Hi, we need a small foldable camera quadcopter for next season's toy range. It's for teenagers and first-time pilots who want to fly in the living room or garden, watch the picture live on a phone, and then drop the thing in a small bag. We expect to sell about 300,000 a year. Folded, with its propellers still on, it has to fit a 160 x 110 x 65 mm box, and it should weigh no more than 125 g ready to fly.

It runs on one 3.7 V lithium cell. I want nine minutes of hover per charge, at about 15 W, and it must still climb on a half-empty battery. The battery should swap without tools and charge outside the craft from the micro-USB cable we already pack. The front camera must set anywhere from level to straight down before take-off, also while the craft stands on the floor. We want a second view straight down too, and it should hold its height by itself. Use is dry: rooms, and gardens on calm days. Beginners land hard, so it should take a landing at ten times its weight, and a knock on an arm shouldn't break it.

Cost aim is 11 dollars ex works for the craft with its battery, without remote and box. How it's made, and by whom, is up to you.

## Design

At the 125 g limit each rotor carries 0.125 × 9.81 / 4 = 0.31 N. A landing at ten times the weight is 12.3 N, or 3.1 N on each of four feet if they share it evenly. Those two loads, the folded box and 15 W set most of what follows.

**Rotor size against 15 W**

Hover power falls as the disc grows. A rotor 118 mm across sweeps 0.0109 m², so the ideal power at 0.31 N is 0.31^1.5 / √(2 × 1.2 × 0.0109) = 1.07 W. Half that diameter would let me put the propeller straight on a small motor, but it doubles the power to 2.1 W, or 8.5 W for four. With blades half as good as ideal that is 17 W at the shafts alone, which breaks the limit. So I take the large, slow rotor and a gear.

Brushless motors would turn it directly, but each needs a three-phase driver. The 11 dollar aim decides for brushed coreless motors, 8 by 16 mm, each switched by one transistor. At 117 g a rotor lifts 0.29 N and takes about 3.1 mN·m at 5,900 rpm. Through 5 to 1 that is 0.6 mN·m at 29,500 rpm, within reach of a motor that runs at 53,000 rpm unloaded and, I estimate, at 35,500 rpm under full throttle.

**Two storeys of arms**

Each arm is about 96 mm from knuckle to tip. Laid end to end along one side, two make 192 mm, too long for the box. So the arms overlap: the rear pair sits with its underside at 7.6 mm above the ground, the front pair at 32.4 mm. The front arms swing back through 119.9° and the rear arms forward through 118°. The front legs sweep through the rear arms' place, so the rear arms fold first.

This stack makes rotor height expensive. An upright motor needs 16 + 3.6 mm, plus a 1.4 mm cover and a 1 mm roof: 22 mm against the 14.5 mm of my pod. Paid on both storeys, that takes the craft from 55.5 to about 70 mm. The motor therefore lies along the arm, which needs only 11 by 11.9 mm of section, and its 9-tooth pinion drives a 45-tooth crown wheel on the upright rotor shaft. The folded rear hub passes under the front wing with 1.4 mm to spare while its arm lies level.

The pinion is acetal and the wheel nylon, module 0.3, with 0.1 mm backlash. The 1.46 mm stainless shaft runs in two oil-filled bronze bushes, 9.8 mm apart between centres. Lift pushes the wheel's hub up against the top bush, so that bush sets the mesh under power. I leave 0.25 mm of end float, because nylon swells and the mouldings scatter.

The two polypropylene blades hang loose on 2.5 mm pins between a nylon hub and its plate. Spin throws them straight, and a finger lays them back along the arm. They come in two hands, for the two directions of rotation.

**A hinge that gives way**

Each arm turns on a 5 mm post of the lower shell. Ribs of both shells bear on the knuckle's rim with 0.08 mm of play each. The top shell's boss has a conical tip that enters the post, and one screw draws the two together without clamping the arm.

An acetal leaf beside the knuckle carries a bump, and two ribs on the knuckle click past it. I estimate the click at 60 mN·m. The rotor's peak reaction is 5 mN·m, so flying doesn't open it, but 60 / 77.7 = 0.8 N at the pod does. A knock in the folding direction swings the arm away, a front arm only until its leg meets the rear rotor or arm.

In landing, 3.1 N on a front leg, 82 mm out, bends the root with 254 N·mm. I estimate the bare arm's section modulus at its weakest place at 17 mm³, which gives 15 MPa. ABS yields at about 43 MPa, so it takes that even if a corner doubles the stress. Two spines stiffen this root, and keys on the arm's cover make it share the load. The motor leads run between the spines, round the post inside the knuckle and out through its top, close to the hinge's axis, so a short loop of slack takes up the fold.

**Cameras and battery**

A servo for the nose camera would cost money and mass for a setting that is made before take-off. The camera turns by hand instead, on two dry pins. O-rings of 1.2 mm cord sit in gaps of under 0.9 mm between housing and ears, and their squeeze brakes it. The axis lies 22.5 mm above the ground and the face 17 mm from the axis, so 5.5 mm remains when it looks straight down. A flat lead hangs in a loop that the tilt takes up. The second camera sits in the belly cover, ahead of the Wi-Fi video module.

The battery is a case that slides out at the tail, with an 850 mAh cell and its own micro-USB charger board. Two gold-plated bronze springs press on its terminals with about 3.4 N each and hold the case against its barb. A thumb tab lifts the barb free. The cell sits well aft, to balance the camera and the nose.

The flight board lies above the front part of the battery and reaches ahead of it, with gyro, barometer, receiver and the four motor switches with their fuses. Foam over the barometer keeps the rotors' draught off it.

**Making 300,000 a year**

At this volume every plastic piece is injection moulded. Shells, arms and camera parts are ABS with walls of 1.0 to 1.1 mm and mostly 0.5 to 1° of draft; the two lamp windows are tinted polycarbonate. Slides go only where a feature lies across the draw, as at the tail window, the camera's trunnions and the battery's tab. Contacts and terminals are stamped and plated, and foams are die-cut. Motors, bushes, O-rings, cameras, video module, cell, motor fuses and 1.4 mm tapping screws are bought.

Assembly goes upward from the lower shell: leaves, flight board, then the four finished arms, whose leads are soldered to the board. The nose insert and top shell follow, with six screws from below. Then comes the belly cover, and last the battery. The cover's lead has a service loop, so the cover can hang 40 mm down while it is plugged in, and five hooks then hold it. For service, one screw releases a pair of blades. A motor takes longer: the arm's cover is trapped on the hinge post, so the top shell comes off, the leads are unsoldered and the arm is lifted out before its four screws open it.

**Against the brief**

- Folded size: met, about 137 × 96 × 55.5 mm over pods, blades and hub screws, in a box of 160 × 110 × 65 mm.
- Mass: to be weighed. Adding up the pieces gives an estimate of 117 g, which I also specify. It is under 125 g.
- 3.7 V supply: met, one cell.
- 15 W in hover: missed. Four rotors at 1.15 A take 4.6 A and lift 110 g. For 117 g they take 4.6 × (117 / 110)^1.5 = 5.05 A, and the electronics 0.35 A: 5.4 A, or 20 W. A wider rotor needs longer arms and a lighter craft a smaller cell, so I ask the buyer: will 20 W do, if it flies nine minutes?
- Nine minutes: to be tested. A cell of 0.65 Ah, 2 mm thinner and 4 g lighter, would give only 0.65 Ah / 5.1 A = 7.6 minutes. So the cell is 9 mm thick, with 2.2 mm above it for foam, and holds 0.85 Ah: 0.85 Ah / 5.4 A is 9.4 minutes. That runs the cell quite empty, so a timed hover must still show the nine.
- Climb at half charge: to be tested. I estimate 0.36 N per rotor at 3.8 V, against 0.31 N at the mass limit. The motor fuses, at about 0.04 ohm each, cost 0.01 N of it.
- Battery swap: met, the thumb tab frees the case and it slides out by hand.
- Micro-USB charging: not shown. The battery's board and the plug's way are drawn, but the socket and charging circuit aren't in the model yet and have to be laid out.
- Front camera from level to straight down, also on the floor: met, 0 to 90°. The housing's lower front edge comes closest on the way, with about 4.4 mm left.
- Second view down: met by the belly camera, which faces the floor.
- Live picture: to be tested, with the video module linked to a phone.
- Height hold: to be tested.
- Dry use: met. Vents and bushes are unsealed.
- Hard landing: to be tested. When four feet share it, the front arm's root sees only 15 MPa. If one front leg takes all 12.3 N, the bare root would yield at about 9 N, and the cover has to carry the rest. Its share must be worked out before release; if it falls short, the root needs thicker walls.
- Knocks: to be tested. The click gives way only in the folding direction; the other way, the arm meets its stop, and the root's strength there is still to be calculated.
- 300,000 a year: served by moulding and stamping.
- 11 dollars: not costed. Brushed motors, the hand-set camera and moulded snaps serve it, but a priced parts list has to come before the tools are ordered.

One more weak spot stays open: the arms can flap by about 1° in their play. At the pod that is 1.4 mm, all that the folded rear hub has to spare, so the play at post and ribs must shrink. I don't accept that a blocked rotor relies only on the controller reading the current and cutting the motors: if that fails, the motor can start a fire. So each motor has its own fast 2 A fuse on the flight board. Full throttle takes 1.8 A and the peak is 2 A, but chip fuses are usually loaded to about 75%, here 1.5 A. Its rating must therefore be settled together with the cut-off below. I estimate 0.75 ohm from cell to winding, so a blocked motor draws 3.8 / 0.75 = 5.1 A at full throttle. That is over twice the fuse's rating, and it blows within 5 s. For so light a winding even this may be too long, so a test with a blocked rotor must show that the motor doesn't overheat first. If it does, a faster device must take the fuse's place.

Part throttle is missed. At half throttle a blocked motor draws about 2.5 A, which the fuse may carry for minutes. The controller misses it too: it cuts when the cell gives 2 A more than the throttle asks, and at half throttle the blocked motor takes only 0.5 × 2.5 = 1.3 A from the cell. A cut-off that doesn't rely on the controller has to be worked out for that case.

Open points; the cut-off and the charging circuit with its socket aren't yet in the model that follows:
- Cut-off for a rotor blocked at part throttle, the fuse's rating, and the test with a blocked rotor: they hold up the release.
- Timed hover: it holds up the release too.
- Charging circuit and socket, the arm root's strength in landings and knocks, and less play in the hinges: they hold up the release as well.
- Priced parts list: needed before the tools are ordered.
- The buyer's answer on 20 W: needed before the cell is ordered.

design.py (build123d, millimetres) builds the pieces and their assembly, and ends with product, the parts list, where each made piece names the folder of its shop programs. Its other words: bodies: what moves as one, the first standing still; joins: how the copies of a body hold; joints: a tree, each at 0 in the pose drawn; after: joints that move first; holds_by: the pair that keeps a setting, or hand, or load; flexible: thin and springy; stops: copies that meet at the end of a range; couples: gears, screws, belts and cables; cables: drawn only; order: each copy with the way it comes from, and how far; show: about six seconds of the product at work; comes_out: pulls right out; bends: pressed aside as the other moves; in_place: wound, tied or threaded where it sits; limbs: a latch, tab or flap that bends as part of its piece; yearly: how many are made in a year; spec: the ratings, loads, sizes and flows of such a product; drives: what moves each axis; balances: it walks, flies, swims or balances; tolerances: datums, sizes and fits that matter, by piece. Part 1 of 3:

FILE: design.py
"""Folding camera quadcopter. X runs from nose to tail, Y to the craft's right, Z up."""
import math
from collections import namedtuple
from functools import cache

from build123d import *


# ---- Mouldings and screws
WALL, ARM_WALL = 1.1, 1.0
DRAFT, RIB_DRAFT = 1.0, 0.6
RIB, DEEP_RIB = 1.0, 1.3
ROOF_RIB, LEAST_DRAFT = 0.9, 0.5  # tall ribs behind the top shell's face are the thinnest that fill, and stand under its creases
SEAM, GLUE_GAP = 0.1, 0.06  # play between mouldings that lie in one another, and in glued seats
SCREW_D, SCREW_HEAD_D, SCREW_HEAD_H = 1.4, 2.7, 1.15  # pan-head tapping screw 1.4
PILOT_D, CLEAR_D, SINK_D, BOSS_D = 1.1, 1.6, 3.0, 3.0
LEAD_IN = 0.3  # chamfer at the mouth of a seat
SHORT_SCREW, LONG_SCREW = 4, 5  # lengths: each grips two diameters or more
SIDES = (-1, 1)

# ---- Top shell. Outlines are right halves, from nose to tail.
ROOF = [(-70, 16.4, 47.9), (-55, 16, 49.3), (-40, 15.5, 49.8), (-20, 14.8, 49.6), (0, 14, 48.8), (20, 13, 47.4), (36, 12, 45.4), (50, 11, 43), (66, 10, 38.6)]  # x, and y, z of the crease
ROOF_CROWN, ROOF_FALL = 1.0, 0.28
WAIST_X, WAIST_Y, SEAM_Z = -2.5, 19.8, 31
NOSE_X = -66
LID = [(-63.5, 16.2), (-51, 26.5), (-11.5, 29), (WAIST_X, WAIST_Y - 0.2)]
SKIRT_X, SKIRT_Z, HOOD_TOP = 24, 19, 52
HOOD_LOW = [(-12, 20.3), (44, 18.5), (63.3, 13.6)]
HOOD_HIGH = [(-12, 19.7), (44, 17.5), (55.4, 11.2)]
TAIL_BLEND = 2.5
SHOULDER = [(24.5, 17.2), (34.5, 27.4), (49.5, 26.5), (59.4, 15.8)]
SHOULDER_FACETS = [[(27, 18.9, 31.3), (34.5, 27.4, 25.2), (49.5, 26.5, 25.6)], [(44, 18.3, 31.5), (49.5, 26.5, 25.6), (59, 13, 30.3)]]
SHOULDER_RIBS, SHOULDER_RIB_D = (39.5, 41.5, 43.5), 1.2
BUTTON_X, BUTTON_D, BUTTON_GAP, BUTTON_LINE_X, BUTTON_LINE_Y = -2, 7.6, 0.45, 4, 2.4
PEG_X, PEG_D, TAIL_Z, TAIL_W = -17, 2, 47.5, 3  # the button's tail
STRIP_X, STRIP_L, STRIP_W = 20.7, 23.4, 4.4
TAIL_WINDOW_Z, TAIL_WINDOW_W, TAIL_WINDOW_H = 35.6, 14.2, 4.2
WINDOW_FLANGE = 1.2
KEEPER, KEEPER_SKEW, KEEPER_RAMP_X = (30, 12.2), 5.5, 55  # ribs under the creases hold the battery down as far as the mouth

# ---- Lower shell and belly cover
BELLY_Z, FLOOR_Z, DECK_Z, WING_Z = 6, 8.5, 12.6, 31.5
KEEL_Y, KEEL_STEP = 14.8, 1.2  # the rear floor's chamfer, which ends at the underside of the shoulders
HULL_LOW = [(-29.3, 10.6), (-30.2, 10.6), (-30.2, 16.2), (WAIST_X, 16.5), (32, 16.5)]  # at BELLY_Z
HULL_HIGH = [(-30.4, 10.3), (-34.6, 10.3), (-34.6, 18.6), (WAIST_X, WAIST_Y), (32, 18.7)]  # at WING_Z
BELLY_END, BELLY_SEAM, BELLY_STEP_X, BELLY_STEP_Z, BELLY_EDGE = 15.5, 15, -25.5, 19, 0.8
TUB_TOP = 52
TUB_LOW = [(-59.3, 0), (-58.9, 8.5), (-57.4, 16.8), (-50.6, 25.1), (-11.5, 28.4), (WAIST_X, 19.3)]  # at WING_Z
TUB_HIGH = [(-66.6, 0), (-66.1, 8.2), (-64.4, 15.6), (-50.9, 26.4), (-11.4, 28.9), (WAIST_X, 19.7)]  # at TUB_TOP
CHIN = [(-50, 37.5), (-33.5, WING_Z)]  # x, z of the ramp under the nose
SHOULDER_LOW = [(25.8, 16.4), (34.8, 27.1), (49.3, 26.2), (57, 16.2)]  # at FLOOR_Z
NOSE_SCREW = (-45.5, 20.5)
NOSE_SCREW_Z, NOSE_PILOT_TOP = 40.5, 47  # where the two bosses meet, and where the upper one's core ends
FOOT_X, FOOT_Y, FOOT_L, FOOT_W, FOOT_TAPER = 53, 12.5, 6, 4.2, 5
HEEL_X, HEEL_H = 45, 3
GRILLE_X, GRILLE_END, GRILLE_PITCH, GRILLE_W, GRILLE_SLOTS = ((22.5, 30), (32, 37)), 41.5, 3.4, 1.2, 5
RING_X, RING_D = 18.2, 3
PANEL = [(21, 8.5), (25, 11.2), (40, 11.2)]
GROOVE = 0.2
TREAD_X, TREAD_PITCH = (42.6, 44.4, 46.2), 3.4
VENTS = [(-17, 11.7, 4.5, 1.2), (-9, 12.2, 4.5, 1.1), (-1, 11.7, 4.5, 1.2), (-16.5, 14.2, 6, 1.4), (-4.3, 14.4, 6, 1.3)]  # x, y, length, width
FIN_X, FIN_PITCH, FIN_W, FIN_SLOTS, OUTER_FIN_END = ((-27.5, -22.5), (-12, -4.5)), 2.6, 1.1, 6, -16.5
BELLY_HOLE, BELLY_HOLE_D = (9.3, 13.6), 1.5
HOOKS, HOOK_L, HOOK_BARB = [(-22.4, 11.4), (-9.8, 8.3)], 3, 0.5  # x, and y of the outer face
HOOK_SLOPE, HOOK_BITE, HOOK_PLAY = 25, 0.045, 0.04  # the sloping barbs stay bent, and draw the cover up against its seam
TAIL_HOOK_Z = 12.3  # ledge for the fifth hook, in the cover's rear wall
HOOK_WINDOWS = [((-27.8, -20.5), 3.2), ((-13, -6.6), 2.2)]  # x from and to, width
DOWN_LENS_X, DOWN_LENS_D, DOWN_LENS_H = -17.5, 9.2, 1.2
LEAD_HOLE = (-16.1, 10.4, 7, 3.2)  # x, y, length, width of the video plug's way
GUIDE_X, RAIL_Y, SILL_Z, SILL_X = (5, 12), 9.9, 13.4, 54  # battery guides, and rails that ramp down to the sill
BULKHEAD_TOP, LATCH_X, LATCH_Z = 24, (45, 48), 10.5  # wall behind the contacts, and the ramp that the battery's barb drops over

# ---- Nose insert and lamps
INSERT_END, INSERT_LAP, INSERT_T = (-52.4, 24.1), 1.5, 2.3
LIP_X = -61.45  # flat on the nose's lip, for the gate
NOSE_PEG_X, NOSE_PEG_Y, NOSE_PEG_D = (-57.6, -60.7), 7, 2.2  # pegs of the lower and the top shell behind the insert
EYE_Y, EYE_Z, EYE_H, EYE_DEPTH = 21.1, 42.7, 6, 0.6
EYE_FRAME = (17.2, 19.6, 23.3)  # y of its lower and upper front corner, and of its rear edge
NOSE_SLOTS, NOSE_SLOT_PITCH = 9, 3
NOSE_LAMP_X = -56.5  # face of the socket
LAMP_D, LAMP_FLANGE_D, LAMP_SOCKET_D = 3, 3.8, 5.3  # 3 mm LED

# ---- Arms. X runs out along the arm from its hinge, Z up from its underside.
FRONT_X, REAR_X, PIVOT_Y = -20, 41, 22.5
FRONT_Z, REAR_Z = 32.4, 7.6
FRONT_ANGLE, REAR_ANGLE = 117.5, 59
FRONT_FOLD, REAR_FOLD = 119.9, 118  # a folded front arm rests against the top shell
REACH, OFFSET = 77.5, 5.5
ARM_W, ARM_H, COVER_T = 11, 11.9, 1.4
ROOT_Z, FRONT_ROOT_TOP, REAR_ROOT_TOP = 4.2, 10.1, 10.9
ROOT_SIDE, ROOT_HEEL, RAMP_X, RAMP_L, RAMP_SKEW = 4, 4.5, 21, 4.3, 0.36
KNUCKLE_R, POST_D, POST_PLAY, END_PLAY = 5.2, 5, 0.1, 0.08  # the lower shell's post runs through the whole knuckle
THRUST_R, THRUST_OUT, SPIGOT_L, SPIGOT_TAPER = 5.1, 4.2, 0.7, 20  # ribs bear on the knuckle's rim, and the top shell's boss enters the post
PILOT_TOP = {FRONT_X: 46.4, REAR_X: 26.8}  # the bosses are cored up to the wall
SPINE_X, SPINE_Y, KEY_X, KEY_H = (2.5, 30), (-2.2, 0.7), (12, 18), 2  # two spines, with the leads between them and the cover's keys outside them
WIRE_ANGLE, WIRE_R, WIRE_SLOT = 150, 3.6, 2.4
CLICK_R, CLICK_AT, CLICK_LEAD = 0.8, 5, 9  # ribs on the knuckle
LEAF_AT, LEAF_BELLY_T, LEAF_END_AT, LEAF_T = 5.85, 1.8, 5, 1.1  # the detent leaf's face and thickness, at its middle and its ends
LEAF_Z, LEAF_H, LEAF_SPAN, LEAF_HEAD = 5.7, 4.3, 18.3, 1.2
LEAF_TIGHT, LEAF_BUMP_R, LEAF_BUMP_AT = 0.1, 0.9, 6.1  # the leaf is bent 0.3 at each stop, and holds about 60 mN m
POD_R, POD_H, CAP_R, CAP_H, CAP_BOSS_H, CAP_BOSS_D = 9.6, 13, 8.7, 14, 14.5, 6.7
EGG_SHIFT, EGG_A, EGG_B, EGG_H = 2.5, 10.9, 9.1, 7.8
SOCKET_W, SOCKET_LIP, SOCKET_DEPTH = 11, 1.4, 0.6  # the blade guard's socket in the egg's ledge: a shallow pocket
CLIP_W, CLIP_Z, CLIP_DEPTH = 5, 3.6, 0.4
NECK_X, NECK_W = 67.4, 13.2
EAR_Y, EAR_D, EAR_H = 6.4, 3.6, 8.5
MID_SCREW_X, TIP_SCREW_X, SINK = 44, 88.8, 0.45
TOP_VENT_X, TOP_VENT_Y, LOW_VENT_X, LOW_VENT_Y, VENT_L = (51.5, 57.5, 63.5), 3, (57.7, 63.6), 1.9, 4
STUB_X, STUB_Y, STUB_H, PEEP_X, DIMPLE_D = 75.3, 5.4, 1.5, 71.5, 2
LEG_TOP, LEG_TIP = (78, 87, 12.4, 2.4), (78.6, 84.2, 6.6, 1.6)  # x from, x to, width, bevel

# ---- Rotor drive
MOTOR_D, MOTOR_L, MOTOR_X, MOTOR_Z, MOTOR_SHAFT_D, MOTOR_SHAFT_L = 8, 16, 68.4, 6, 1, 3.6  # coreless motor 816
CRADLE_X, CRUSH, CRADLE_TIGHT = (54.5, 66.7), 0.05, 0.2  # the can is pressed between the cradles' flanks, and the cover's saddles shut it in
MODULE, PINION_TEETH, CROWN_TEETH, PRESSURE, SHIFT, BACKLASH = 0.3, 9, 45, 20, 0.3, 0.1
PINION_TIP_R, PINION_ROOT_R, PINION_L, PINION_GAP = 1.7, 1.1, 2.9, 0.4
PINION_BORE, MOTOR_KNURL_D, MOTOR_KNURL_RIBS = 0.99, 1.08, 6  # the bore is stretched by 1%, and the knurl of the motor's shaft bites into it
CROWN_R, CROWN_TIP, CROWN_ROOT, CROWN_WEB, CROWN_HUB_D = (6.6, 7.7), 1.23, 1.86, 1, 3.4  # tip and root: above the motor's axis
BUSH_BORE, BUSH_D, BUSH_L, BUSH_TIGHT, BUSH_BOSS_D = 1.5, 4, 2, 0.05, 6  # sintered bush 1.5 x 4 x 2
LOW_BUSH_Z, TOP_BUSH_Z = 0.4, 10.2  # each is shut in between its shoulder and the crown wheel
SINK_FLOAT, LIFT_FLOAT = 0.18, 0.07  # the top bush sets the mesh under power; the room below lets the nylon swell, and a push lands the wheel on the low bush
SHAFT_D, SHAFT_Z, SHAFT_SEAT_D, SHAFT_ROOM = 1.46, (0.5, 17.4), 1.4, 0.3
KNURL_Z, HUB_KNURL_Z = (4.5, 9.5), (13.8, 15.2)  # the hub's knurl is ground to size, to pass the top bush
SHAFT_FLAT, FLAT_TIGHT = 0.5, 0.02  # above the knurl a flat, this far from the axis, drives the hub
SEAT_BAND, PINION_BAND = (-0.035, 0.035), (-0.01, 0.05)  # limits of the pressed bores, to which their core pins are ground

# ---- Propellers
HUB_Z, BAR_Z, BLADE_Z, PLATE_Z, PLATE_TOP = 13.4, 18, 20.1, 21, 22.5
WELL_Z, WELL_D = 13.1, 4.9  # the hub's neck reaches into a well in the pod's cap
HUB_NECK_D, HUB_POST_D, BAR_W, BAR_T = 4.8, 3.6, 6.2, 1.2
PIN_R, PIN_D, PIN_PLAY, PLATE_SINK = 7.2, 2.5, 0.2, 0.6
ROOT_R, ROOT_T, PAD_L, PAD_DROP = 2.9, 1.7, 9, 1.9
PAD_POCKET = (6.3, 3.5, 3.6, 0.6)  # radius, length, width, depth
BLADE_ROOT = [(4.6, 2.6, -2.8, 0, -1.2), (6.6, 4.4, -5.8, 0.2, -2.9), (9, 5.4, -8, 0.1, -4.3), (12, 5.7, -8.7, -0.2, -4.9)]  # radius; y, then z, of leading and trailing edge
BLADE_TIP, BLADE_STEPS = (51.8, 2.5, -5.3, -2.4, -4.3), 10  # at rest the tip hangs 1 lower, in the root's play
BLADE = BLADE_ROOT + [tuple(a + (b - a) * k / BLADE_STEPS for a, b in zip(BLADE_ROOT[-1], BLADE_TIP)) for k in range(1, BLADE_STEPS + 1)]
BLADE_T, BLADE_CAMBER, BLADE_TIP_R = 1.0, 0.055, 1.2
BLADE_EDGE = 0.8  # blunt enough to fill

# ---- Nose camera, about its tilt axis
TILT_X, TILT_Z, TILT_RANGE = -39.2, 22.5, 90
CAMERA_L, CAMERA_W, CAMERA_H, CAMERA_R, CAMERA_RIM, CAMERA_BACK = 17, 19.8, 14, 2.2, 2.6, 6.6
CAMERA_PANEL, LENS_RING_D, LENS_HOLE_D, CAMERA_FACE_T = (13.5, 9.5), 5.6, 2.6, 1.5
CHEEK_Y, CHEEK_T, CHEEK_R = 10.7, 1.5, 3.3
KNOB_AT, KNOB_ANGLE, KNOB_Y, KNOB_LEAN = 8.3, 35, 11.7, 20  # foot of each dummy damper, ahead of and below the axis
KNOB_L, KNOB_D, KNOB_NECK_D, KNOB_FLANGE = 5.3, 6.8, 4, 1.3
TILT_PIN_D, TILT_PLAY, KNOB_SEAT_D, KNOB_FLAT = 2.4, 0.2, 3.2, 1.25  # each knob's journal, and its flatted seat in the ear
TRUNNION_D, TRUNNION_L, RING_CORD = 4, 0.6, 1.2  # the housing's trunnions carry O-rings 4 x 1.2, which spring the ears apart and brake the tilt
UP_STOP_X, DOWN_STOP_Z = -44.5, (8, 12)
SENSOR_W, SENSOR_T, BARREL_D, BARREL_L, FLEX_W = 8, 2.4, 5, 2.6, 6  # camera module
VIDEO_X, VIDEO_L, VIDEO_W, VIDEO_Z = 4.5, 18, 24, 8  # Wi-Fi module
FLEX_SOCKET_X, PLUG_X, PLUG_Y = (-9, -1.5), -4, 8.5  # mouths of its sockets

# ---- Battery and boards
BAY_Y, BAY_Z, BAY_TOP, OPENING_Y, OPENING_TOP = 14.3, 13.7, 27.2, 15.6, 27.7
BATTERY_X, BATTERY_W, BATTERY_Z, BATTERY_TOP, LID_T = 0.5, 28, 13.8, 27, 1
NOSE_CORNER, NOSE_EDGE, OVERTRAVEL = 1.5, 0.5, 0.25  # the battery's lead-in, and how far it can be pushed past its latch
BATTERY_FACE = [(58.1, 8.6), (61.2, 27.4)]  # x, z of the end plate's lower and upper edge
TONGUE_Y, TAB_X, TAB_TIP_Y = 8, 48.5, 3.6
TAB_RIBS = [(49.9, 6, 0.4), (51.9, 7.5, 0.5), (53.9, 9, 0.7), (55.9, 10.5, 1.5)]  # x, length, height: the thumb draws the battery out by the last
BARB_L, BARB_W, BARB_H, CATCH_LIFT, CATCH_STOP_Z = 2, 6, 0.9, 6, 12.3  # the catch's post meets the tray's floor just past its lift
CELL_X, CELL = 35.3, (40, 25, 9)  # pouch cell 902540
PAD_X, PAD, FOAM_R = 30.3, (26, 16, 2), 1  # foam over the cell, which the lid's ribs squeeze by almost a third
BOARD_T = 0.8
CHARGER_X, CHARGER_W, CHARGER_Z, CHARGER_NOTCH = (1.6, 13.6), 25.4, 24.6, (2.5, 4.7)  # top face; x, y of its set-back corners
USB_W, USB_H = 8.4, 3.2  # way for a micro-USB B plug
CHARGE_LAMP, CHARGE_HOLE_D = (5.4, 6.2), 2  # on the board, which lies upside down: the lamp shows through a hole in the tray's floor
BOARD_X, BOARD_W, BOARD_Z = (-28, 27), 28, 32.5
BOARD_SCREWS, BOARD_EAR = [(-21.5, 6.2), (20, 15.9)], (7, 17.6)
SWITCH_H, SWITCH_GAP = 1.6, 0.4
FUSE, FUSE_AT = (3.2, 1.6, 0.6), [(-9, 11.8), (18, 10.3)]  # chip fuse 1206, one for each motor
BARO_X, FOAM, FRAME, FRAME_WINDOW = 6.2, (7, 7, 4), (9.5, 9.5, 1.5), 3.5  # bare foam lies over the barometer on a frame of foam tape
CONTACT_Y, CONTACT_W, CONTACT_T, CONTACT_FINGERS, CONTACT_SLIT = 8.5, 5, 0.3, 3, 0.5  # hairpin springs
CONTACT_X, CONTACT_Z, CONTACT_R, CONTACT_TURN = -4.95, 15.8, 1.2, 150  # middle of the back leg, and the bend at its foot
CONTACT_NOSE_R, CONTACT_NOSE, CONTACT_TAIL, CONTACT_FREE = 0.9, 65, 1.4, 9  # each presses with 3.4 N, and the two hold the battery against its barb
CONTACT_PIN_Y, CONTACT_PIN_W, CONTACT_PIN_L, CONTACT_HOLE_D = 1.7, 0.9, 1.6, 1.2  # two pins through the board
TERMINAL_X, TERMINAL_W, TERMINAL_R, TERMINAL_Z, TERMINAL_END, CHANNEL_W = 1.5, 5.4, 0.6, 19.5, 6, 6  # plates in two channels of the battery's nose
RELIEF_W, RELIEF_H, MOTOR_LEAD_D = 2.4, 1.8, 0.7  # dab of hot-melt over each pair of motor leads
MOTOR_PADS = {FRONT_X: [(-17.4, 11.8), (-14.8, 11.8)], REAR_X: [(25, 11.6), (25, 9)]}
LAMP_PAD_X, LAMP_PAD_Y, AERIAL_PAD, CELL_PAD = -26.3, 1.27, (-26, -10), (10.5, 8.5)
VIDEO_PADS = [(-18 + 1.8 * k, 5.6) for k in range(4)]

# ---- The four corners. hand: the side of the arm that its hinge is on; spin: +1 anticlockwise; hub, blades: as they lie.
Corner = namedtuple("Corner", "name x side z angle fold hand spin hub blades")
CORNERS = [
    Corner("front left", FRONT_X, -1, FRONT_Z, -FRONT_ANGLE, FRONT_FOLD, 1, -1, -88, (-88, 69)),
    Corner("front right", FRONT_X, 1, FRONT_Z, FRONT_ANGLE, -FRONT_FOLD, -1, 1, -75, (-79, -4)),
    Corner("rear left", REAR_X, -1, REAR_Z, -REAR_ANGLE, -REAR_FOLD, -1, 1, -157, (-27, -41)),
    Corner("rear right", REAR_X, 1, REAR_Z, REAR_ANGLE, REAR_FOLD, 1, -1, -78, (108, -41)),
]
STOWED = {1: (90, 97, -86), -1: (90, 86, -97)}  # for each hand: hub bar to the arm, blades to the bar
PAD_STEP = BLADE_ROOT[0][0] - 0.2  # the step under a blade's root meets the side of the hub bar
BLADE_SWING = round(180 - math.degrees(math.atan2(ROOT_R, PAD_STEP) + math.asin((BAR_W - 0.2) / 2 / math.hypot(ROOT_R, PAD_STEP))), 1)


# ---- Plain drafted forms
def tan(degrees):
    return math.tan(math.radians(degrees))


def polar(r, degrees, x=0, y=0):
    return x + r * math.cos(math.radians(degrees)), y + r * math.sin(math.radians(degrees))


def whole(half):
    """The anticlockwise outline of which half is the right side."""
    return [(x, -y) for x, y in half] + [(x, y) for x, y in reversed(half) if y]


def inset(points, by):
    """An anticlockwise outline with all its sides moved inward."""
    moved = []
    for a, b, c in zip(points[-1:] + points, points, points[1:] + points[:1]):
        u, v = (Vector(b) - Vector(a)).normalized(), (Vector(c) - Vector(b)).normalized()
        shift = Vector(-u.Y - v.Y, u.X + v.X) * (by / (1 + u.dot(v)))
        moved.append((b[0] + shift.X, b[1] + shift.Y))
    return moved


def tapered(low, z0, high, z1):
    return Solid.make_loft([Wire.make_polygon([(x, y, z) for x, y in points]) for points, z in ((low, z0), (high, z1))], ruled=True)


def prism(points, z0, z1, draft=0):
    """The outline at z0, narrowing by the draft on its way to z1."""
    return tapered(points, z0, inset(points, abs(z1 - z0) * tan(draft)), z1)


def slab(xs, ys, z0, z1, draft=0):
    (x0, x1), (y0, y1) = sorted(xs), sorted(ys)
    return prism([(x0, y0), (x1, y0), (x1, y1), (x0, y1)], z0, z1, draft)


def about(middle, size):
    return middle - size / 2, middle + size / 2


def post(x, y, z0, z1, d, draft=0):
    """A round boss or core pin of diameter d at z0, narrowing by the draft on its way to z1."""
    base, h = Plane((x, y, z0), z_dir=(0, 0, z1 - z0)), abs(z1 - z0)
    return Solid.make_cone(d / 2, d / 2 - h * tan(draft), h, base) if draft else Solid.make_cylinder(d / 2, h, base)


def across(profile, y0, y1, skew=0):
    """A profile of (x, z) points drawn out from y0 to y1; skew shifts it in x for each mm of y."""
    face = Face(Wire.make_polygon([(x + skew * y0, y0, z) for x, z in profile]))
    return Solid.extrude(face, (skew * (y1 - y0), y1 - y0, 0))


def lengthwise(profile, x0, x1):
    """A profile of (y, z) points drawn out from x0 to x1."""
    return Solid.extrude(Face(Wire.make_polygon([(x0, y, z) for y, z in profile])), (x1 - x0, 0, 0))


def between(low, z0, high, z1, z):
    """The outline of a tapered body at the height z."""
    return [tuple(p + (q - p) * (z - z0) / (z1 - z0) for p, q in zip(a, b)) for a, b in zip(low, high)]


def pilot(x, y, z, depth):
    """The cored hole for a tapping screw, with its lead-in; a negative depth runs downward."""
    return [post(x, y, z, z + depth, PILOT_D), post(x, y, z, z + math.copysign(0.25, depth), PILOT_D + 0.3, 35)]


# ---- Where things lie
def arm_place(c, folded=0):
    return Pos(c.x, c.side * PIVOT_Y, c.z) * Rot(0, 0, c.angle + folded) * Pos(0, -c.hand * OFFSET)


def axis_place(c):
    return arm_place(c) * Pos(REACH, 0)


def hub_place(c):
    return axis_place(c) * Rot(0, 0, c.hub - c.angle)


def blade_place(c, k):
    return hub_place(c) * Rot(0, 0, 180 * k) * Pos(PIN_R, 0, BLADE_Z) * Rot(0, 0, c.blades[k])


def motor_place(c):
    return arm_place(c) * Pos(MOTOR_X, 0, MOTOR_Z) * Rot(0, 90, 0)


def relief_place(c):
    (x0, y0), (x1, y1) = MOTOR_PADS[c.x]
    return Pos((x0 + x1) / 2, c.side * (y0 + y1) / 2, BOARD_Z + BOARD_T) * Rot(0, 0, 90 * (x0 == x1))


def at(place, *point):
    return tuple(round(v, 3) for v in (place * Pos(*point)).position)


def way(place, *direction):
    return tuple(round(v, 5) for v in (place * Pos(*direction)).position - place.position)


def root_top(c):
    return FRONT_ROOT_TOP if c.x == FRONT_X else REAR_ROOT_TOP


def collar(c):
    """Height of a hinge post's end."""
    return c.z + root_top(c) + END_PLAY


def hinge_place(c):
    return Pos(c.x, c.side * PIVOT_Y)


def knob_place(s):
    return Rot(0, 180 - KNOB_ANGLE, 0) * Rot(-90 * s, 0, 0)


ARM_SCREWS = [(MID_SCREW_X, 0, SINK), (NECK_X, -EAR_Y, 0), (NECK_X, EAR_Y, 0), (TIP_SCREW_X, 0, SINK)]
BODY_SCREWS = [(c.x, c.side * PIVOT_Y, collar(c) - SPIGOT_L) for c in CORNERS] + [(NOSE_SCREW[0], s * NOSE_SCREW[1], NOSE_SCREW_Z) for s in SIDES]
BOARD_HOLES = [(x, s * y) for x, y in BOARD_SCREWS for s in SIDES]


# ---- The body's skin; by moves each face inward
@cache
def roof(by=0):
    """All that lies under the creased, arched back."""
    sections = []
    for x, y, z in ROOF:
        rim = z - by - (50 - y) * ROOF_FALL
        crown = Edge.make_three_point_arc((x, -y, z - by), (x, 0, z - by + ROOF_CROWN), (x, y, z - by))
        sides = Wire.make_polygon([(x, y, z - by), (x, 50, rim), (x, 50, -20), (x, -50, -20), (x, -50, rim), (x, -y, z - by)], close=False)
        sections.append(Wire([crown, *sides.edges()]))
    return Solid.make_loft(sections)


def hood_outline(z):
    return between(whole(HOOD_LOW), SKIRT_Z, whole(HOOD_HIGH), HOOD_TOP, z)


@cache
def upper_skin(by=0):
    """The top shell as one solid: lid, hood with its blended tail, and two faceted shoulders; open at its rims when moved inward."""
    low = SKIRT_Z - by
    with BuildPart() as shoulders:
        add(prism(inset(whole(SHOULDER), by), low, SEAM_Z + 1, DRAFT))
        for s in SIDES:
            for facet in SHOULDER_FACETS:
                a, b, c = (Vector(x, s * y, z) for x, y, z in facet)
                split(bisect_by=Plane(a, z_dir=(c - a).cross(b - a) * s).offset(-by), keep=Keep.BOTTOM)
    with BuildPart() as skin:
        add(tapered(inset(hood_outline(low), by), low, inset(hood_outline(HOOD_TOP), by), HOOD_TOP))
        if by:
            add(slab((NOSE_X - 3, WAIST_X), (-35, 35), 0, 60))
        else:
            add(slab((-20, WAIST_X), (-30, 30), 0, 60), mode=Mode.SUBTRACT)
            with BuildSketch(Plane.XY.offset(SEAM_Z)):
                with BuildLine():
                    Polyline(*[(x, -y) for x, y in LID], *reversed(LID))
                    ThreePointArc(LID[0], (NOSE_X, 0), (LID[0][0], -LID[0][1]))
                make_face()
            extrude(amount=HOOD_TOP - SEAM_Z)
        add(roof(by), mode=Mode.INTERSECT)
        tail = [e for e in skin.edges() if e.center().X > HOOD_LOW[1][0] + 0.2 and e.center().Z > SKIRT_Z + 1]
        fillet([e for e in tail if abs((e @ 0).Y - (e @ 1).Y) > 0.9 or e.length < 2], TAIL_BLEND - by)
        add(shoulders.part)
    return skin.part


def hull(z0, z1, by=0):
    """The narrow lower body, of which the belly cover is the foot."""
    low, high = (inset(between(whole(HULL_LOW), BELLY_Z, whole(HULL_HIGH), WING_Z, z), by) for z in (z0, z1))
    return tapered(low, z0, high, z1)


def tub(by=0):
    """The walls under the nose and the front wings."""
    return tapered(inset(whole(TUB_LOW), by), WING_Z, inset(whole(TUB_HIGH), by), TUB_TOP)


def chin(by=0):
    """All that lies under the nose's floor."""
    (x0, z0), (x1, z1) = CHIN
    floor = z1 + 1.2 * by
    return across([(-80, z0 + by), (x0 + by / 6, z0 + by), (x1 + by / 6, floor), (10, floor), (10, 0), (-80, 0)], -40, 40)


def nose_gap(grow=0):
    """The opening for the nose insert, whose ends stand square to the wall."""
    apex = sum(INSERT_END)
    return prism(inset(whole([(-80, apex + 80), (apex, 0)]), -grow), CHIN[0][1] + WALL, 60, -DRAFT)


def stern(by=0):
    """The rear shoulders of the lower shell, round the mouth of the battery bay; the floor's chamfers run on between them."""
    floor, keel = FLOOR_Z + by, KEEL_Y - by * tan(22.5)
    low, high = (inset(between(whole(SHOULDER_LOW), FLOOR_Z, whole(SHOULDER), SKIRT_Z, z), by) for z in (floor, SKIRT_Z + by))
    step = [(keel - 1, floor - 1), (keel + KEEL_STEP, floor + KEEL_STEP), (40, floor + KEEL_STEP), (40, floor - 1)]
    return tapered(low, floor, high, SKIRT_Z + by) - [lengthwise([(s * y, z) for y, z in step], 20, 70) for s in SIDES]


def lower_skin(by=0):
    """The lower shell as one solid, open at its rims when moved inward."""
    plug = WALL + SEAM
    with BuildPart() as middle:
        add(hull(FLOOR_Z + by, WING_Z + 2 * by, by))
        for s in SIDES:
            split(bisect_by=Plane((0, s * KEEL_Y, FLOOR_Z), z_dir=(0, s, -1)).offset(-by), keep=Keep.BOTTOM)
        steps = [(-40, 0), (BELLY_END + by, 0), (BELLY_END + by, BELLY_SEAM + by), (BELLY_STEP_X + by, BELLY_SEAM + by), (BELLY_STEP_X + by - 1, BELLY_STEP_Z + by), (-40, BELLY_STEP_Z + by)]
        add(across([(x + 0.2 * (z == 0), z) for x, z in steps], -30, 30), mode=Mode.SUBTRACT)
        add(hull(DECK_Z + by, BELLY_SEAM + by + 0.5, plug + by) & slab((BELLY_STEP_X + by + 0.1, BELLY_END + 3), (-20, 20), 0, 30))
        add([stern(by), tub(by) - chin(by), hull(WING_Z - 1, WING_Z + 1 + 2 * by, by) & slab((-40, -30), (-20, 20), 0, 40)])
    return middle.part


def wing(c):
    """Height of the lower shell's underside at a hinge."""
    return WING_Z if c.x == FRONT_X else FLOOR_Z + KEEL_STEP


def pocket(c):
    """The window that an arm swings in; its ends stop every arm when spread, and the rear arms when folded."""
    shut, spread = arm_place(c, c.fold + (c.hand if c.x == FRONT_X else 0)), arm_place(c)
    corners = [at(shut, 16, c.hand * ROOT_SIDE), at(shut, 2, c.hand * ROOT_SIDE), at(spread, 2, -c.hand * ARM_W / 2), at(spread, 16, -c.hand * ARM_W / 2), at(arm_place(c, c.fold / 2), 35, 0)]
    outline = [p[:2] for p in corners][::c.hand]
    sill = wing(c) + WALL
    return prism(inset(outline, (c.z + ROOT_Z - sill) * tan(RIB_DRAFT)), sill, sill + 22, -RIB_DRAFT)


def spigot(c, play=0):
    """The conical tip of the top shell's boss, which finds the hinge post and seats in it."""
    return hinge_place(c) * post(0, 0, collar(c), collar(c) - SPIGOT_L, BOSS_D + play, SPIGOT_TAPER)


def roof_outline(sketch, z=40):
    """A sketch drawn up through the roof."""
    return [Solid.extrude(Pos(0, 0, z) * face, (0, 0, HOOD_TOP - z)) for face in sketch.faces()]


def strip(grow=0):
    with BuildSketch() as outline:
        with Locations((STRIP_X, 0)):
            RectangleRounded(STRIP_L + 2 * grow, STRIP_W + 2 * grow, 1.4 + grow)
    return roof_outline(outline.sketch)[0]


def tail_opening(grow=0, x=56.5):
    with BuildSketch(Plane.YZ.offset(x)) as outline:
        with Locations((0, TAIL_WINDOW_Z)):
            RectangleRounded(TAIL_WINDOW_W + 2 * grow, TAIL_WINDOW_H + 2 * grow, 0.8 + grow)
    return Solid.extrude(outline.sketch.face(), (40, 0, 0))


def tail_plane(by=0):
    return Plane((HOOD_LOW[-1][0], 0, SKIRT_Z), z_dir=(HOOD_TOP - SKIRT_Z, 0, HOOD_LOW[-1][0] - HOOD_HIGH[-1][0])).offset(-by)


def make_top_shell():
    with BuildPart() as shell:
        add(upper_skin())
        add(upper_skin(WALL), mode=Mode.SUBTRACT)
        add([slab((-10, SKIRT_X), (-30, 30), SEAM_Z, 0, -DRAFT), slab((45, 70), (-OPENING_Y, OPENING_Y), OPENING_TOP, 0, -RIB_DRAFT)], mode=Mode.SUBTRACT)
        (x0, y0), (x1, y1) = SHOULDER[1:3]
        add([post(x, s * (y0 + (y1 - y0) * (x - x0) / (x1 - x0) - 0.25), SKIRT_Z, 24.8, SHOULDER_RIB_D, DRAFT) for x in SHOULDER_RIBS for s in SIDES])

        # screw bosses with their thrust ribs, back walls of the front pockets, keepers for the leaves, battery and nose insert, and the button's peg
        hung, rib = [], about(0, RIB)
        for c in CORNERS:
            top, head = HOOD_TOP if c.x == FRONT_X else SEAM_Z + 0.2, LEAF_END_AT - LEAF_HEAD
            hinge = [post(0, 0, collar(c), top, BOSS_D, -LEAST_DRAFT), slab(about(0, 2 * THRUST_R), rib, collar(c), top, -LEAST_DRAFT), slab(rib, (0, c.side * THRUST_OUT), collar(c), top, -LEAST_DRAFT)]
            hinge += [slab(about(s * (LEAF_SPAN + DEEP_RIB + RIB) / 2, RIB), about(-c.side * head, 1.8), c.z + LEAF_Z + LEAF_H + 0.2, top, -LEAST_DRAFT) for s in SIDES]
            hung += [hinge_place(c) * feature for feature in hinge]
        for s in SIDES:
            hung += [post(NOSE_SCREW[0], s * NOSE_SCREW[1], NOSE_SCREW_Z, HOOD_TOP, BOSS_D, -LEAST_DRAFT), slab(about(NOSE_PEG_X[1], NOSE_PEG_D), about(s * NOSE_PEG_Y, RIB), 46.3, HOOD_TOP, -DRAFT)]
            hung.append(slab((FRONT_X + LEAF_SPAN / 2 + RIB, WAIST_X), about(s * (BAY_Y + 0.5), RIB), BOARD_Z, HOOD_TOP, -LEAST_DRAFT))
            hung.append(Pos(KEEPER[0], s * KEEPER[1]) * Rot(0, 0, -s * KEEPER_SKEW) * slab((0, 35), about(0, ROOF_RIB), BAY_TOP, HOOD_TOP, -LEAST_DRAFT))
        hung += [post(PEG_X, 0, TAIL_Z - 0.5, HOOD_TOP, PEG_D), slab(about(PEG_X, RIB), about(0, 2 * PEG_D), TAIL_Z + RIB, HOOD_TOP)]
        within = upper_skin(WALL / 2) + slab((SKIRT_X, SHOULDER[2][0] + 4), (-30, 30), 0, SKIRT_Z + 1)
        add([feature & within for feature in hung] + [spigot(c) for c in CORNERS])
        tops = [PILOT_TOP[c.x] for c in CORNERS] + 2 * [NOSE_PILOT_TOP]
        add([hole for (x, y, z), top in zip(BODY_SCREWS, tops) for hole in pilot(x, y, z, top - z)], mode=Mode.SUBTRACT)
        lip = BATTERY_FACE[1][0]  # ramps on the keepers, and a chamfer on the lip, lead the battery in
        add(across([(KEEPER_RAMP_X, BAY_TOP), (lip - 1.4, OPENING_TOP), (lip - 0.5, OPENING_TOP), (lip + 0.5, OPENING_TOP + 1), (lip + 0.5, 20), (KEEPER_RAMP_X, 20)], -OPENING_Y, OPENING_Y), mode=Mode.SUBTRACT)

        add([post(BUTTON_X, 0, 40, HOOD_TOP, BUTTON_D + 2 * BUTTON_GAP), strip(), tail_opening()], mode=Mode.SUBTRACT)
        add([slab((BUTTON_X + 2, BUTTON_LINE_X), about(s * BUTTON_LINE_Y, 0.7), 40, HOOD_TOP) - roof(GROOVE) for s in SIDES], mode=Mode.SUBTRACT)
    return shell.part


def make_button():
    """The cap hangs on a flexing tail, whose eye is glued on a peg of the top shell."""
    with BuildPart() as button:
        add(post(BUTTON_X, 0, TAIL_Z, HOOD_TOP, BUTTON_D, DRAFT) & roof())
        with BuildSketch(mode=Mode.PRIVATE) as ring:
            with Locations((BUTTON_X, 0)):
                Circle(BUTTON_D / 2 - 1.2)
                Circle(BUTTON_D / 2 - 1.9, mode=Mode.SUBTRACT)
        add(roof_outline(ring.sketch)[0] - roof(GROOVE), mode=Mode.SUBTRACT)
        with BuildSketch(Plane.XY.offset(TAIL_Z)):
            with Locations((PEG_X, 0)):
                Rectangle(BUTTON_X - PEG_X, TAIL_W, align=(Align.MIN, Align.CENTER))
                Circle(PEG_D / 2 + 1.4)
                Circle((PEG_D + GLUE_GAP) / 2, mode=Mode.SUBTRACT)
        extrude(amount=RIB)
        add(post(BUTTON_X, 0, BOARD_Z + BOARD_T + SWITCH_H + SWITCH_GAP, TAIL_Z, 2, -RIB_DRAFT))
    return button.part


def floor_openings():
    """Grille, and the notch for the battery's tab, in the rear floor."""
    z0, z1 = FLOOR_Z - 1, FLOOR_Z + WALL + 0.5
    slots = [slab(xs, about((k - GRILLE_SLOTS // 2) * GRILLE_PITCH, GRILLE_W), z0, z1) for xs in GRILLE_X for k in range(GRILLE_SLOTS)]
    return [*slots, Solid.extrude(Pos(0, 0, z0) * tab_outline(0.4), (0, 0, z1 - z0))]


def tail_notch(grow=0):
    """The way for the belly cover's fifth hook, and the ledge that it catches on."""
    return slab((BELLY_END - SEAM - WALL - HOOK_BARB - LEAD_IN - grow, BELLY_END + 2), about(0, HOOK_L + 2 * (SEAM + grow)), TAIL_HOOK_Z - grow, BAY_Z + 0.5)


def deck_openings():
    """Slots for the belly cover's hooks, and the video plug's way."""
    z0, z1 = DECK_Z - 1, BAY_Z + 0.5
    slots = [slab(about(x, HOOK_L - SEAM + 2 * HOOK_PLAY), (s * (y - RIB - HOOK_BARB - LEAD_IN), s * (y + HOOK_PLAY)), z0, z1) for x, y in HOOKS for s in SIDES]
    x, y, length, width = LEAD_HOLE
    return [*slots, tail_notch(), slab(about(x, length), about(y, width), z0, z1)]


def foot_cores(grow=0):
    """The hollows of the rear feet."""
    return [slab(about(FOOT_X, FOOT_L - 2 * WALL + grow), about(s * FOOT_Y, FOOT_W - 2 * WALL + grow), FLOOR_Z + WALL + SEAM, 3.5 - grow, FOOT_TAPER) for s in SIDES]

def make_lower_shell():
    with BuildPart() as shell:
        add(lower_skin())
        add(lower_skin(WALL), mode=Mode.SUBTRACT)
        add(roof(WALL), mode=Mode.INTERSECT)
        rim = [(WAIST_X, 60), (WAIST_X, SEAM_Z), (SKIRT_X - SEAM - 0.1, SEAM_Z), (SKIRT_X - SEAM, SKIRT_Z), (70, SKIRT_Z), (70, 60)]
        add(across(rim, -35, 35), mode=Mode.SUBTRACT)
        add(slab((WAIST_X - 2, WAIST_X + 1), about(0, 2 * (WAIST_Y - WALL - 0.5)), SEAM_Z - 1, 60, -RIB_DRAFT), mode=Mode.SUBTRACT)
        add([pocket(c) - chin(WALL) if c.x == FRONT_X else pocket(c) for c in CORNERS], mode=Mode.SUBTRACT)
        add([nose_gap(), slab((-80, LIP_X), (-9, 9), 30, 60)], mode=Mode.SUBTRACT)
        add([slab((SILL_X, 70), (-OPENING_Y, OPENING_Y), SILL_Z, 30, -RIB_DRAFT), slab((SILL_X, 70), about(0, 2 * TONGUE_Y + 0.8), FLOOR_Z + WALL, 30, -RIB_DRAFT)], mode=Mode.SUBTRACT)

        # hinge posts with their thrust ribs, seats of the detent leaves, battery guides, bulkhead and board bosses
        standing, slots = [], []
        for c in CORNERS:
            seat, top, rib = c.z + ROOT_Z - END_PLAY, c.z + LEAF_Z + LEAF_H, about(0, RIB)
            tip = POST_D - 2 * (collar(c) - LEAD_IN - seat) * tan(LEAST_DRAFT)
            add([hinge_place(c) * feature for feature in (post(0, 0, seat, wing(c) + WALL / 2, POST_D + 0.6, -DRAFT), post(0, 0, seat, collar(c) - LEAD_IN, POST_D, LEAST_DRAFT), post(0, 0, collar(c) - LEAD_IN, collar(c), tip, 45))])
            standing += [hinge_place(c) * Rot(0, 0, c.angle + turn) * slab(about(0, 2 * THRUST_R), rib, seat, 0, -RIB_DRAFT) for turn in (0, 90)]
            slots.append(spigot(c, SEAM))
            slot_y, slot = c.side * (PIVOT_Y - LEAF_END_AT - LEAF_T / 2), LEAF_T - LEAF_TIGHT
            for s in SIDES:
                x = c.x + s * LEAF_SPAN / 2
                standing.append(slab(about(x, DEEP_RIB), (c.side * BAY_Y, c.side * (PIVOT_Y - LEAF_END_AT + DEEP_RIB)), top, 0, -RIB_DRAFT))
                slots += [slab(about(x, 3), about(slot_y, slot), top, top - LEAF_H), slab(about(x, 4), about(slot_y, slot + 2 * LEAD_IN), top, top - 2 * LEAD_IN, 27)]
            if c.x == REAR_X:  # a wedge leads the battery past the last seat
                standing.append(prism([(x, c.side * y) for x, y in ((x + 0.6, BAY_Y), (x + 3.4, OPENING_Y), (x + 3.4, OPENING_Y + 0.5), (x + 0.6, OPENING_Y + 0.5))][::c.side], top, 0, -RIB_DRAFT))
        for s in SIDES:
            standing += [slab(about(x, RIB), (s * (BAY_Y + 0.2), s * 21), SEAM_Z, 0, -RIB_DRAFT) for x in GUIDE_X]
            standing.append(slab((WAIST_X - DEEP_RIB, WAIST_X), (s * (WAIST_Y - WALL - 0.5), s * 21), SEAM_Z, 0, -RIB_DRAFT))
            ramp = across([(0, 0), (0, BAY_Z), (SILL_X, BAY_Z), (SILL_X + 3, SILL_Z), (70, SILL_Z), (70, 0)], -20, 20)
            standing.append(slab((BELLY_END, 70), about(s * RAIL_Y, WALL), BAY_Z, 0, -RIB_DRAFT) & ramp)
            standing += [post(NOSE_SCREW[0], s * NOSE_SCREW[1], NOSE_SCREW_Z, 30, POST_D, -RIB_DRAFT), post(NOSE_PEG_X[0], s * NOSE_PEG_Y, 41, 30, NOSE_PEG_D, -DRAFT)]
        back = CONTACT_X - CONTACT_T / 2 - SEAM
        standing += [slab((back - RIB, back), (-21, 21), BULKHEAD_TOP, 0, -LEAST_DRAFT), slab((back - RIB / 2, BATTERY_X - OVERTRAVEL - 0.05), about(0, WALL), BOARD_Z, 0, -LEAST_DRAFT)]
        standing += [post(x, y, BOARD_Z, 0, BOSS_D, -RIB_DRAFT) for x, y in BOARD_HOLES[:2]]
        standing += [slab(about(x, BOSS_D), (math.copysign(BAY_Y + 0.2, y), math.copysign(21, y)), SEAM_Z, 0, -RIB_DRAFT) for x, y in BOARD_HOLES[2:]]
        within = lower_skin(WALL / 2)
        add([feature & within for feature in standing])
        (x0, x1), floor = LATCH_X, FLOOR_Z + WALL
        add(across([(x0, floor), (x1, floor), (x0 + 0.8, LATCH_Z), (x0, LATCH_Z)], *about(0, BARB_W + 1)))
        add([post(x, y, BOARD_Z, SEAM_Z - 1, 2 * SCREW_D) for x, y in BOARD_HOLES[2:]] + [post(x, y, BOARD_Z, SEAM_Z - 1, BOSS_D, -RIB_DRAFT) for x, y in BOARD_HOLES[:2]])
        add([slab(about(x, RIB), (s * 16, s * (WAIST_Y - WALL - 0.7)), SEAM_Z - 1, SEAM_Z + 1.2) for x in GUIDE_X for s in SIDES])
        add([slab((WAIST_X - DEEP_RIB, WAIST_X), (s * (WAIST_Y - WALL - 0.5), s * (WAIST_Y - 0.6)), SEAM_Z - 0.5, WING_Z + 2.5) for s in SIDES])
        add(slots + [hole for x, y in BOARD_HOLES for hole in pilot(x, y, BOARD_Z, -SHORT_SCREW)], mode=Mode.SUBTRACT)
        for x, y, z in BODY_SCREWS:
            add([post(x, y, z - WALL, z - 12, SINK_D, -LEAST_DRAFT), post(x, y, z - 2, z, CLEAR_D)], mode=Mode.SUBTRACT)

        # feet, the camera's upper stop and the pattern of the floor
        for s in SIDES:
            add(slab(about(FOOT_X, FOOT_L), about(s * FOOT_Y, FOOT_W), FLOOR_Z, 0, FOOT_TAPER))
            add(slab((HEEL_X, FOOT_X), about(s * FOOT_Y, FOOT_W - 0.8), FLOOR_Z, FLOOR_Z - HEEL_H, FOOT_TAPER))
        add(slab(about(UP_STOP_X, DEEP_RIB), (-5, 5), TILT_Z + CAMERA_H / 2 - 0.1, CHIN[0][1], -RIB_DRAFT) & chin(WALL / 2))
        with BuildSketch(Plane.XY.offset(FLOOR_Z)):
            Polygon(*whole(PANEL), align=None)
            Polygon(*inset(whole(PANEL), 0.6), align=None, mode=Mode.SUBTRACT)
            with Locations((PANEL[-1][0] - 0.3, 0)):
                Rectangle(0.6, 29)
            with Locations((GRILLE_X[1][1], 0)), GridLocations(0, GRILLE_PITCH, 1, GRILLE_SLOTS):
                Rectangle(GRILLE_END - GRILLE_X[1][1], GRILLE_W, align=(Align.MIN, Align.CENTER))
            for row, x in enumerate(TREAD_X):
                with Locations((x, 0)), GridLocations(0, TREAD_PITCH, 1, 6 - row % 2):
                    RegularPolygon(0.9, 4)
            with Locations((RING_X, 0)):
                Circle(RING_D / 2)
                Circle(RING_D / 2 - 0.6, mode=Mode.SUBTRACT)
        extrude(amount=GROOVE, mode=Mode.SUBTRACT)
        add(floor_openings() + deck_openings() + foot_cores(), mode=Mode.SUBTRACT)
    return shell.part


def make_nose_insert():
    with BuildPart() as insert:
        add(tub() & nose_gap(INSERT_LAP))
        add(roof(WALL + 0.05), mode=Mode.INTERSECT)
        add([tub(INSERT_T), slab((-60, -40), (-35, 35), 30, 60) - nose_gap(-0.05) - tub(WALL + 0.08)], mode=Mode.SUBTRACT)
        with BuildSketch(Plane.YZ.offset(-70), mode=Mode.PRIVATE) as relief:
            (low, high, rear), (z0, z1) = EYE_FRAME, about(EYE_Z, EYE_H)
            for s in SIDES:
                Polygon(*[(s * y, z) for y, z in ((low, z0), (rear, z0), (rear, z1), (high, z1))][::s], align=None)
            fillet(relief.vertices(), 0.5)
            with Locations(*[(s * EYE_Y, EYE_Z) for s in SIDES]):
                Ellipse(1.35, 2, mode=Mode.SUBTRACT)
                Ellipse(0.65, 1)
            with Locations(*[((k - NOSE_SLOTS // 2) * NOSE_SLOT_PITCH, EYE_Z + 0.6) for k in range(NOSE_SLOTS) if k != NOSE_SLOTS // 2]):
                SlotOverall(6, 1.4, rotation=90)
        add([Solid.extrude(face, (25, 0, 0)) - tub(EYE_DEPTH) for face in relief.sketch.faces()], mode=Mode.SUBTRACT)
        socket = Plane.YZ.offset(NOSE_LAMP_X).location * Pos(0, EYE_Z + 0.6)
        add(socket * post(0, 0, 0, -9, LAMP_SOCKET_D, -RIB_DRAFT) & tub(INSERT_T / 2))
        add([socket * post(0, 0, 0, -4.6, LAMP_D + GLUE_GAP), socket * post(0, 0, 0, -10, 2, RIB_DRAFT)], mode=Mode.SUBTRACT)
    return insert.part


def make_strip_window():
    with BuildPart() as window:
        add(strip(WINDOW_FLANGE) & roof(0.15))
        add([roof(2 * WALL + 0.05), slab((0, 40), (-9, 9), 40, HOOD_TOP) - strip(-SEAM / 2) - roof(WALL)], mode=Mode.SUBTRACT)
    return window.part


def make_tail_window():
    with BuildPart() as window:
        add(tail_opening(WINDOW_FLANGE, 50))
        split(bisect_by=tail_plane(WALL + 0.03), keep=Keep.BOTTOM)
        add(tail_opening(-SEAM / 2, 50))
        split(bisect_by=tail_plane(0.15), keep=Keep.BOTTOM)
        split(bisect_by=tail_plane(2 * WALL + 0.05), keep=Keep.TOP)
    return window.part


# ---- Arms
def underside(z):
    """All that lies under a surface z above the arm's underside, with its slanted ramp."""
    return across([(-30, ROOT_Z + z), (RAMP_X, ROOT_Z + z), (RAMP_X + RAMP_L, z), (120, z), (120, -60), (-30, -60)], -30, 30, RAMP_SKEW)


def egg(by, top, draft=DRAFT):
    """The egg-shaped foot of a pod."""
    with BuildPart() as foot:
        for z in (0, top):
            less = by + z * tan(2 * draft)
            with BuildSketch(Plane.XY.offset(z)):
                with Locations((REACH + EGG_SHIFT, 0)):
                    Ellipse(EGG_A - less, EGG_B - less)
        loft(ruled=True)
    return foot.part


def arm_skin(top, by=0, draft=DRAFT):
    """An arm with its hinge on the +Y side, as one solid."""
    side = ARM_W / 2
    outline = [(REACH - 4, -side), (REACH - 4, side), (RAMP_X + 3.8, side), (RAMP_X + 1.5, ROOT_SIDE), (7.2, ROOT_SIDE), polar(KNUCKLE_R - 0.3, 35, 0, OFFSET), polar(KNUCKLE_R - 0.15, 228, 0, OFFSET), (ROOT_HEEL, -side)]
    with BuildPart() as skin:
        add([prism(inset(outline, by), 0, ARM_H - by, draft), post(0, OFFSET, ROOT_Z - 1, ARM_H, 2 * (KNUCKLE_R - by), draft / 2)])
        step = RAMP_X - 0.5 + by
        add(across([(-20, top - by), (step, top - by), (step + 2, ARM_H - by + 0.2), (step + 2, 20), (-20, 20)], -20, 20, RAMP_SKEW), mode=Mode.SUBTRACT)
        add([post(REACH, 0, 0, POD_H - by, 2 * (POD_R - by), draft), egg(by, EGG_H - SOCKET_DEPTH - by if by else EGG_H, draft)])
        if not by:
            add([slab((NECK_X, REACH), about(0, NECK_W), 0, ARM_H + 0.4, draft)] + [post(NECK_X, s * EAR_Y, 0, EAR_H, EAR_D, draft) for s in SIDES])
    return skin.part


def motor_seat():
    return Solid.make_cylinder((MOTOR_D - CRUSH) / 2, MOTOR_L, Plane.YZ.offset(MOTOR_X - MOTOR_L)).moved(Pos(0, 0, MOTOR_Z))


def arm(c):
    top, ceiling = root_top(c), ARM_H - ARM_WALL / 2
    inboard = 90 + abs(c.angle) if c.x == FRONT_X else 270 - abs(c.angle)
    with BuildPart() as part:
        add(arm_skin(top))
        add([post(*polar(CLICK_AT, a, 0, OFFSET), ROOT_Z, top, 2 * CLICK_R, RIB_DRAFT) for a in (inboard - CLICK_LEAD, inboard - abs(c.fold) + CLICK_LEAD)])
        add([post(REACH, 0, POD_H, CAP_H, 2 * CAP_R, 20), post(REACH, 0, CAP_H, CAP_BOSS_H, CAP_BOSS_D)])
        add([arm_skin(top, ARM_WALL), underside(COVER_T)], mode=Mode.SUBTRACT)
        with BuildSketch(Plane.XY.offset(CAP_H)):  # the cap imitates the spokes of a brushless motor
            with Locations((REACH, 0)):
                Circle(CAP_R - 1.5)
                Circle(BUSH_BOSS_D / 2 + 0.6, mode=Mode.SUBTRACT)
                with PolarLocations(0, 3, 30, 180):
                    Rectangle(2 * CAP_R, 1.3, mode=Mode.SUBTRACT)
        extrude(amount=POD_H + 0.1 - CAP_H, mode=Mode.SUBTRACT)

        # motor cradle, spines of the root with webs for the cover's keys, a back for the clip's seat, bush seat and screw bosses
        inner = about(0, ARM_W - ARM_WALL)
        flanks = slab((0, REACH), about(0, MOTOR_D - CRADLE_TIGHT), 0, MOTOR_Z + 1)
        add([slab(about(x, RIB), inner, MOTOR_Z - 1.2, ceiling, -RIB_DRAFT) - flanks - (motor_seat() & slab((0, REACH), about(0, MOTOR_D - CRADLE_TIGHT), 0, ARM_H)) for x in CRADLE_X])
        root = [slab((x, SPINE_X[1]), about(y, WALL), ROOT_Z + COVER_T, ARM_H, -RIB_DRAFT) for x, y in zip((0, SPINE_X[0]), SPINE_Y)]
        root += [slab((x + s * HOOK_PLAY, x + s * RIB), (y, 10 * t), ROOT_Z + COVER_T, ARM_H, -LEAST_DRAFT) for x, s in zip(KEY_X, SIDES) for y, t in zip(SPINE_Y, SIDES)]
        within = arm_skin(top, ARM_WALL / 2)
        add([rib & within for rib in root + [slab((TIP_SCREW_X, REACH + 20), about(0, 2 * CLIP_W), COVER_T, EGG_H, -RIB_DRAFT)]])
        add(slab((MOTOR_X + 0.1, MOTOR_X + 0.1 + RIB), inner, MOTOR_Z - 2, POD_H - ARM_WALL + 0.05, -RIB_DRAFT) - slab(about(MOTOR_X, 4), (-2.1, 2.1), MOTOR_Z + 2.2, 0, -DRAFT))
        add(slab((MOTOR_X - MOTOR_L - 0.1 - RIB, MOTOR_X - MOTOR_L - 0.1), (-1.3, 1.3), MOTOR_Z + 2.2, ceiling))
        add([post(MID_SCREW_X, 0, COVER_T, ceiling, BOSS_D + 0.2, -RIB_DRAFT), post(TIP_SCREW_X, 0, COVER_T, EGG_H - ARM_WALL, BOSS_D, -RIB_DRAFT), post(REACH, 0, TOP_BUSH_Z, POD_H, BUSH_BOSS_D)])
        add([hole for x, y, z in ARM_SCREWS for hole in pilot(x, y, COVER_T, LONG_SCREW + z - COVER_T + 0.8)], mode=Mode.SUBTRACT)
        add([post(REACH, 0, TOP_BUSH_Z, TOP_BUSH_Z + BUSH_L, BUSH_D - BUSH_TIGHT), post(REACH, 0, TOP_BUSH_Z, TOP_BUSH_Z + 0.3, BUSH_D + 0.3, 35), post(REACH, 0, TOP_BUSH_Z, CAP_BOSS_H, BUSH_BORE + 0.5), post(REACH, 0, WELL_Z, CAP_BOSS_H, WELL_D)], mode=Mode.SUBTRACT)

        with BuildSketch(Plane.XY.offset(top - ARM_WALL)):
            with Locations((0, OFFSET)):
                Circle((POST_D + POST_PLAY) / 2 - (top - ARM_WALL - ROOT_Z) * tan(LEAST_DRAFT))
                Rectangle(KNUCKLE_R - ARM_WALL - 0.1, WIRE_SLOT, rotation=WIRE_ANGLE, align=(Align.MIN, Align.CENTER))
        with BuildSketch(Plane.XY.offset(ARM_H - ARM_WALL)):
            with Locations(*[(x, s * TOP_VENT_Y) for x in TOP_VENT_X for s in SIDES]):
                RectangleRounded(VENT_L, 1.3, 0.4)
        extrude(amount=2 * ARM_WALL, mode=Mode.SUBTRACT)
        # socket of the blade guard, and the seat of its clip
        socket = slab((REACH, REACH + 20), about(0, SOCKET_W), EGG_H - SOCKET_DEPTH, POD_H) & egg(SOCKET_LIP, POD_H, 0)
        clip = slab((TIP_SCREW_X, REACH + 20), about(0, CLIP_W), CLIP_Z, EGG_H + 1, -2 * DRAFT)
        add([socket - post(REACH, 0, 0, POD_H, 2 * POD_R, DRAFT), clip - egg(CLIP_DEPTH, POD_H)], mode=Mode.SUBTRACT)
    return part.part


def leg_outline(x0, x1, width, bevel=LEAD_IN):
    """Flat and bevelled toward the body, round toward the outside."""
    w, x = width / 2, x0 + bevel
    flat = Wire.make_polygon([(x, w), (x0, w - bevel), (x0, bevel - w), (x, -w)], close=False)
    return Wire([*flat.edges(), Edge.make_three_point_arc((x, -w), (x1, 0), (x, w))])


def leg_core():
    """The hollow of a leg, beside the low bush's boss."""
    x = REACH + BUSH_BOSS_D / 2 + 0.2
    top, tip = leg_outline(x, LEG_TOP[1] - ARM_WALL, LEG_TOP[2] - 2 * WALL), leg_outline(x + 0.35, LEG_TIP[1] - ARM_WALL, LEG_TIP[2] - 2 * WALL)
    return Solid.make_loft([Pos(0, 0, COVER_T - FRONT_Z) * tip, Pos(0, 0, COVER_T) * top], ruled=True)
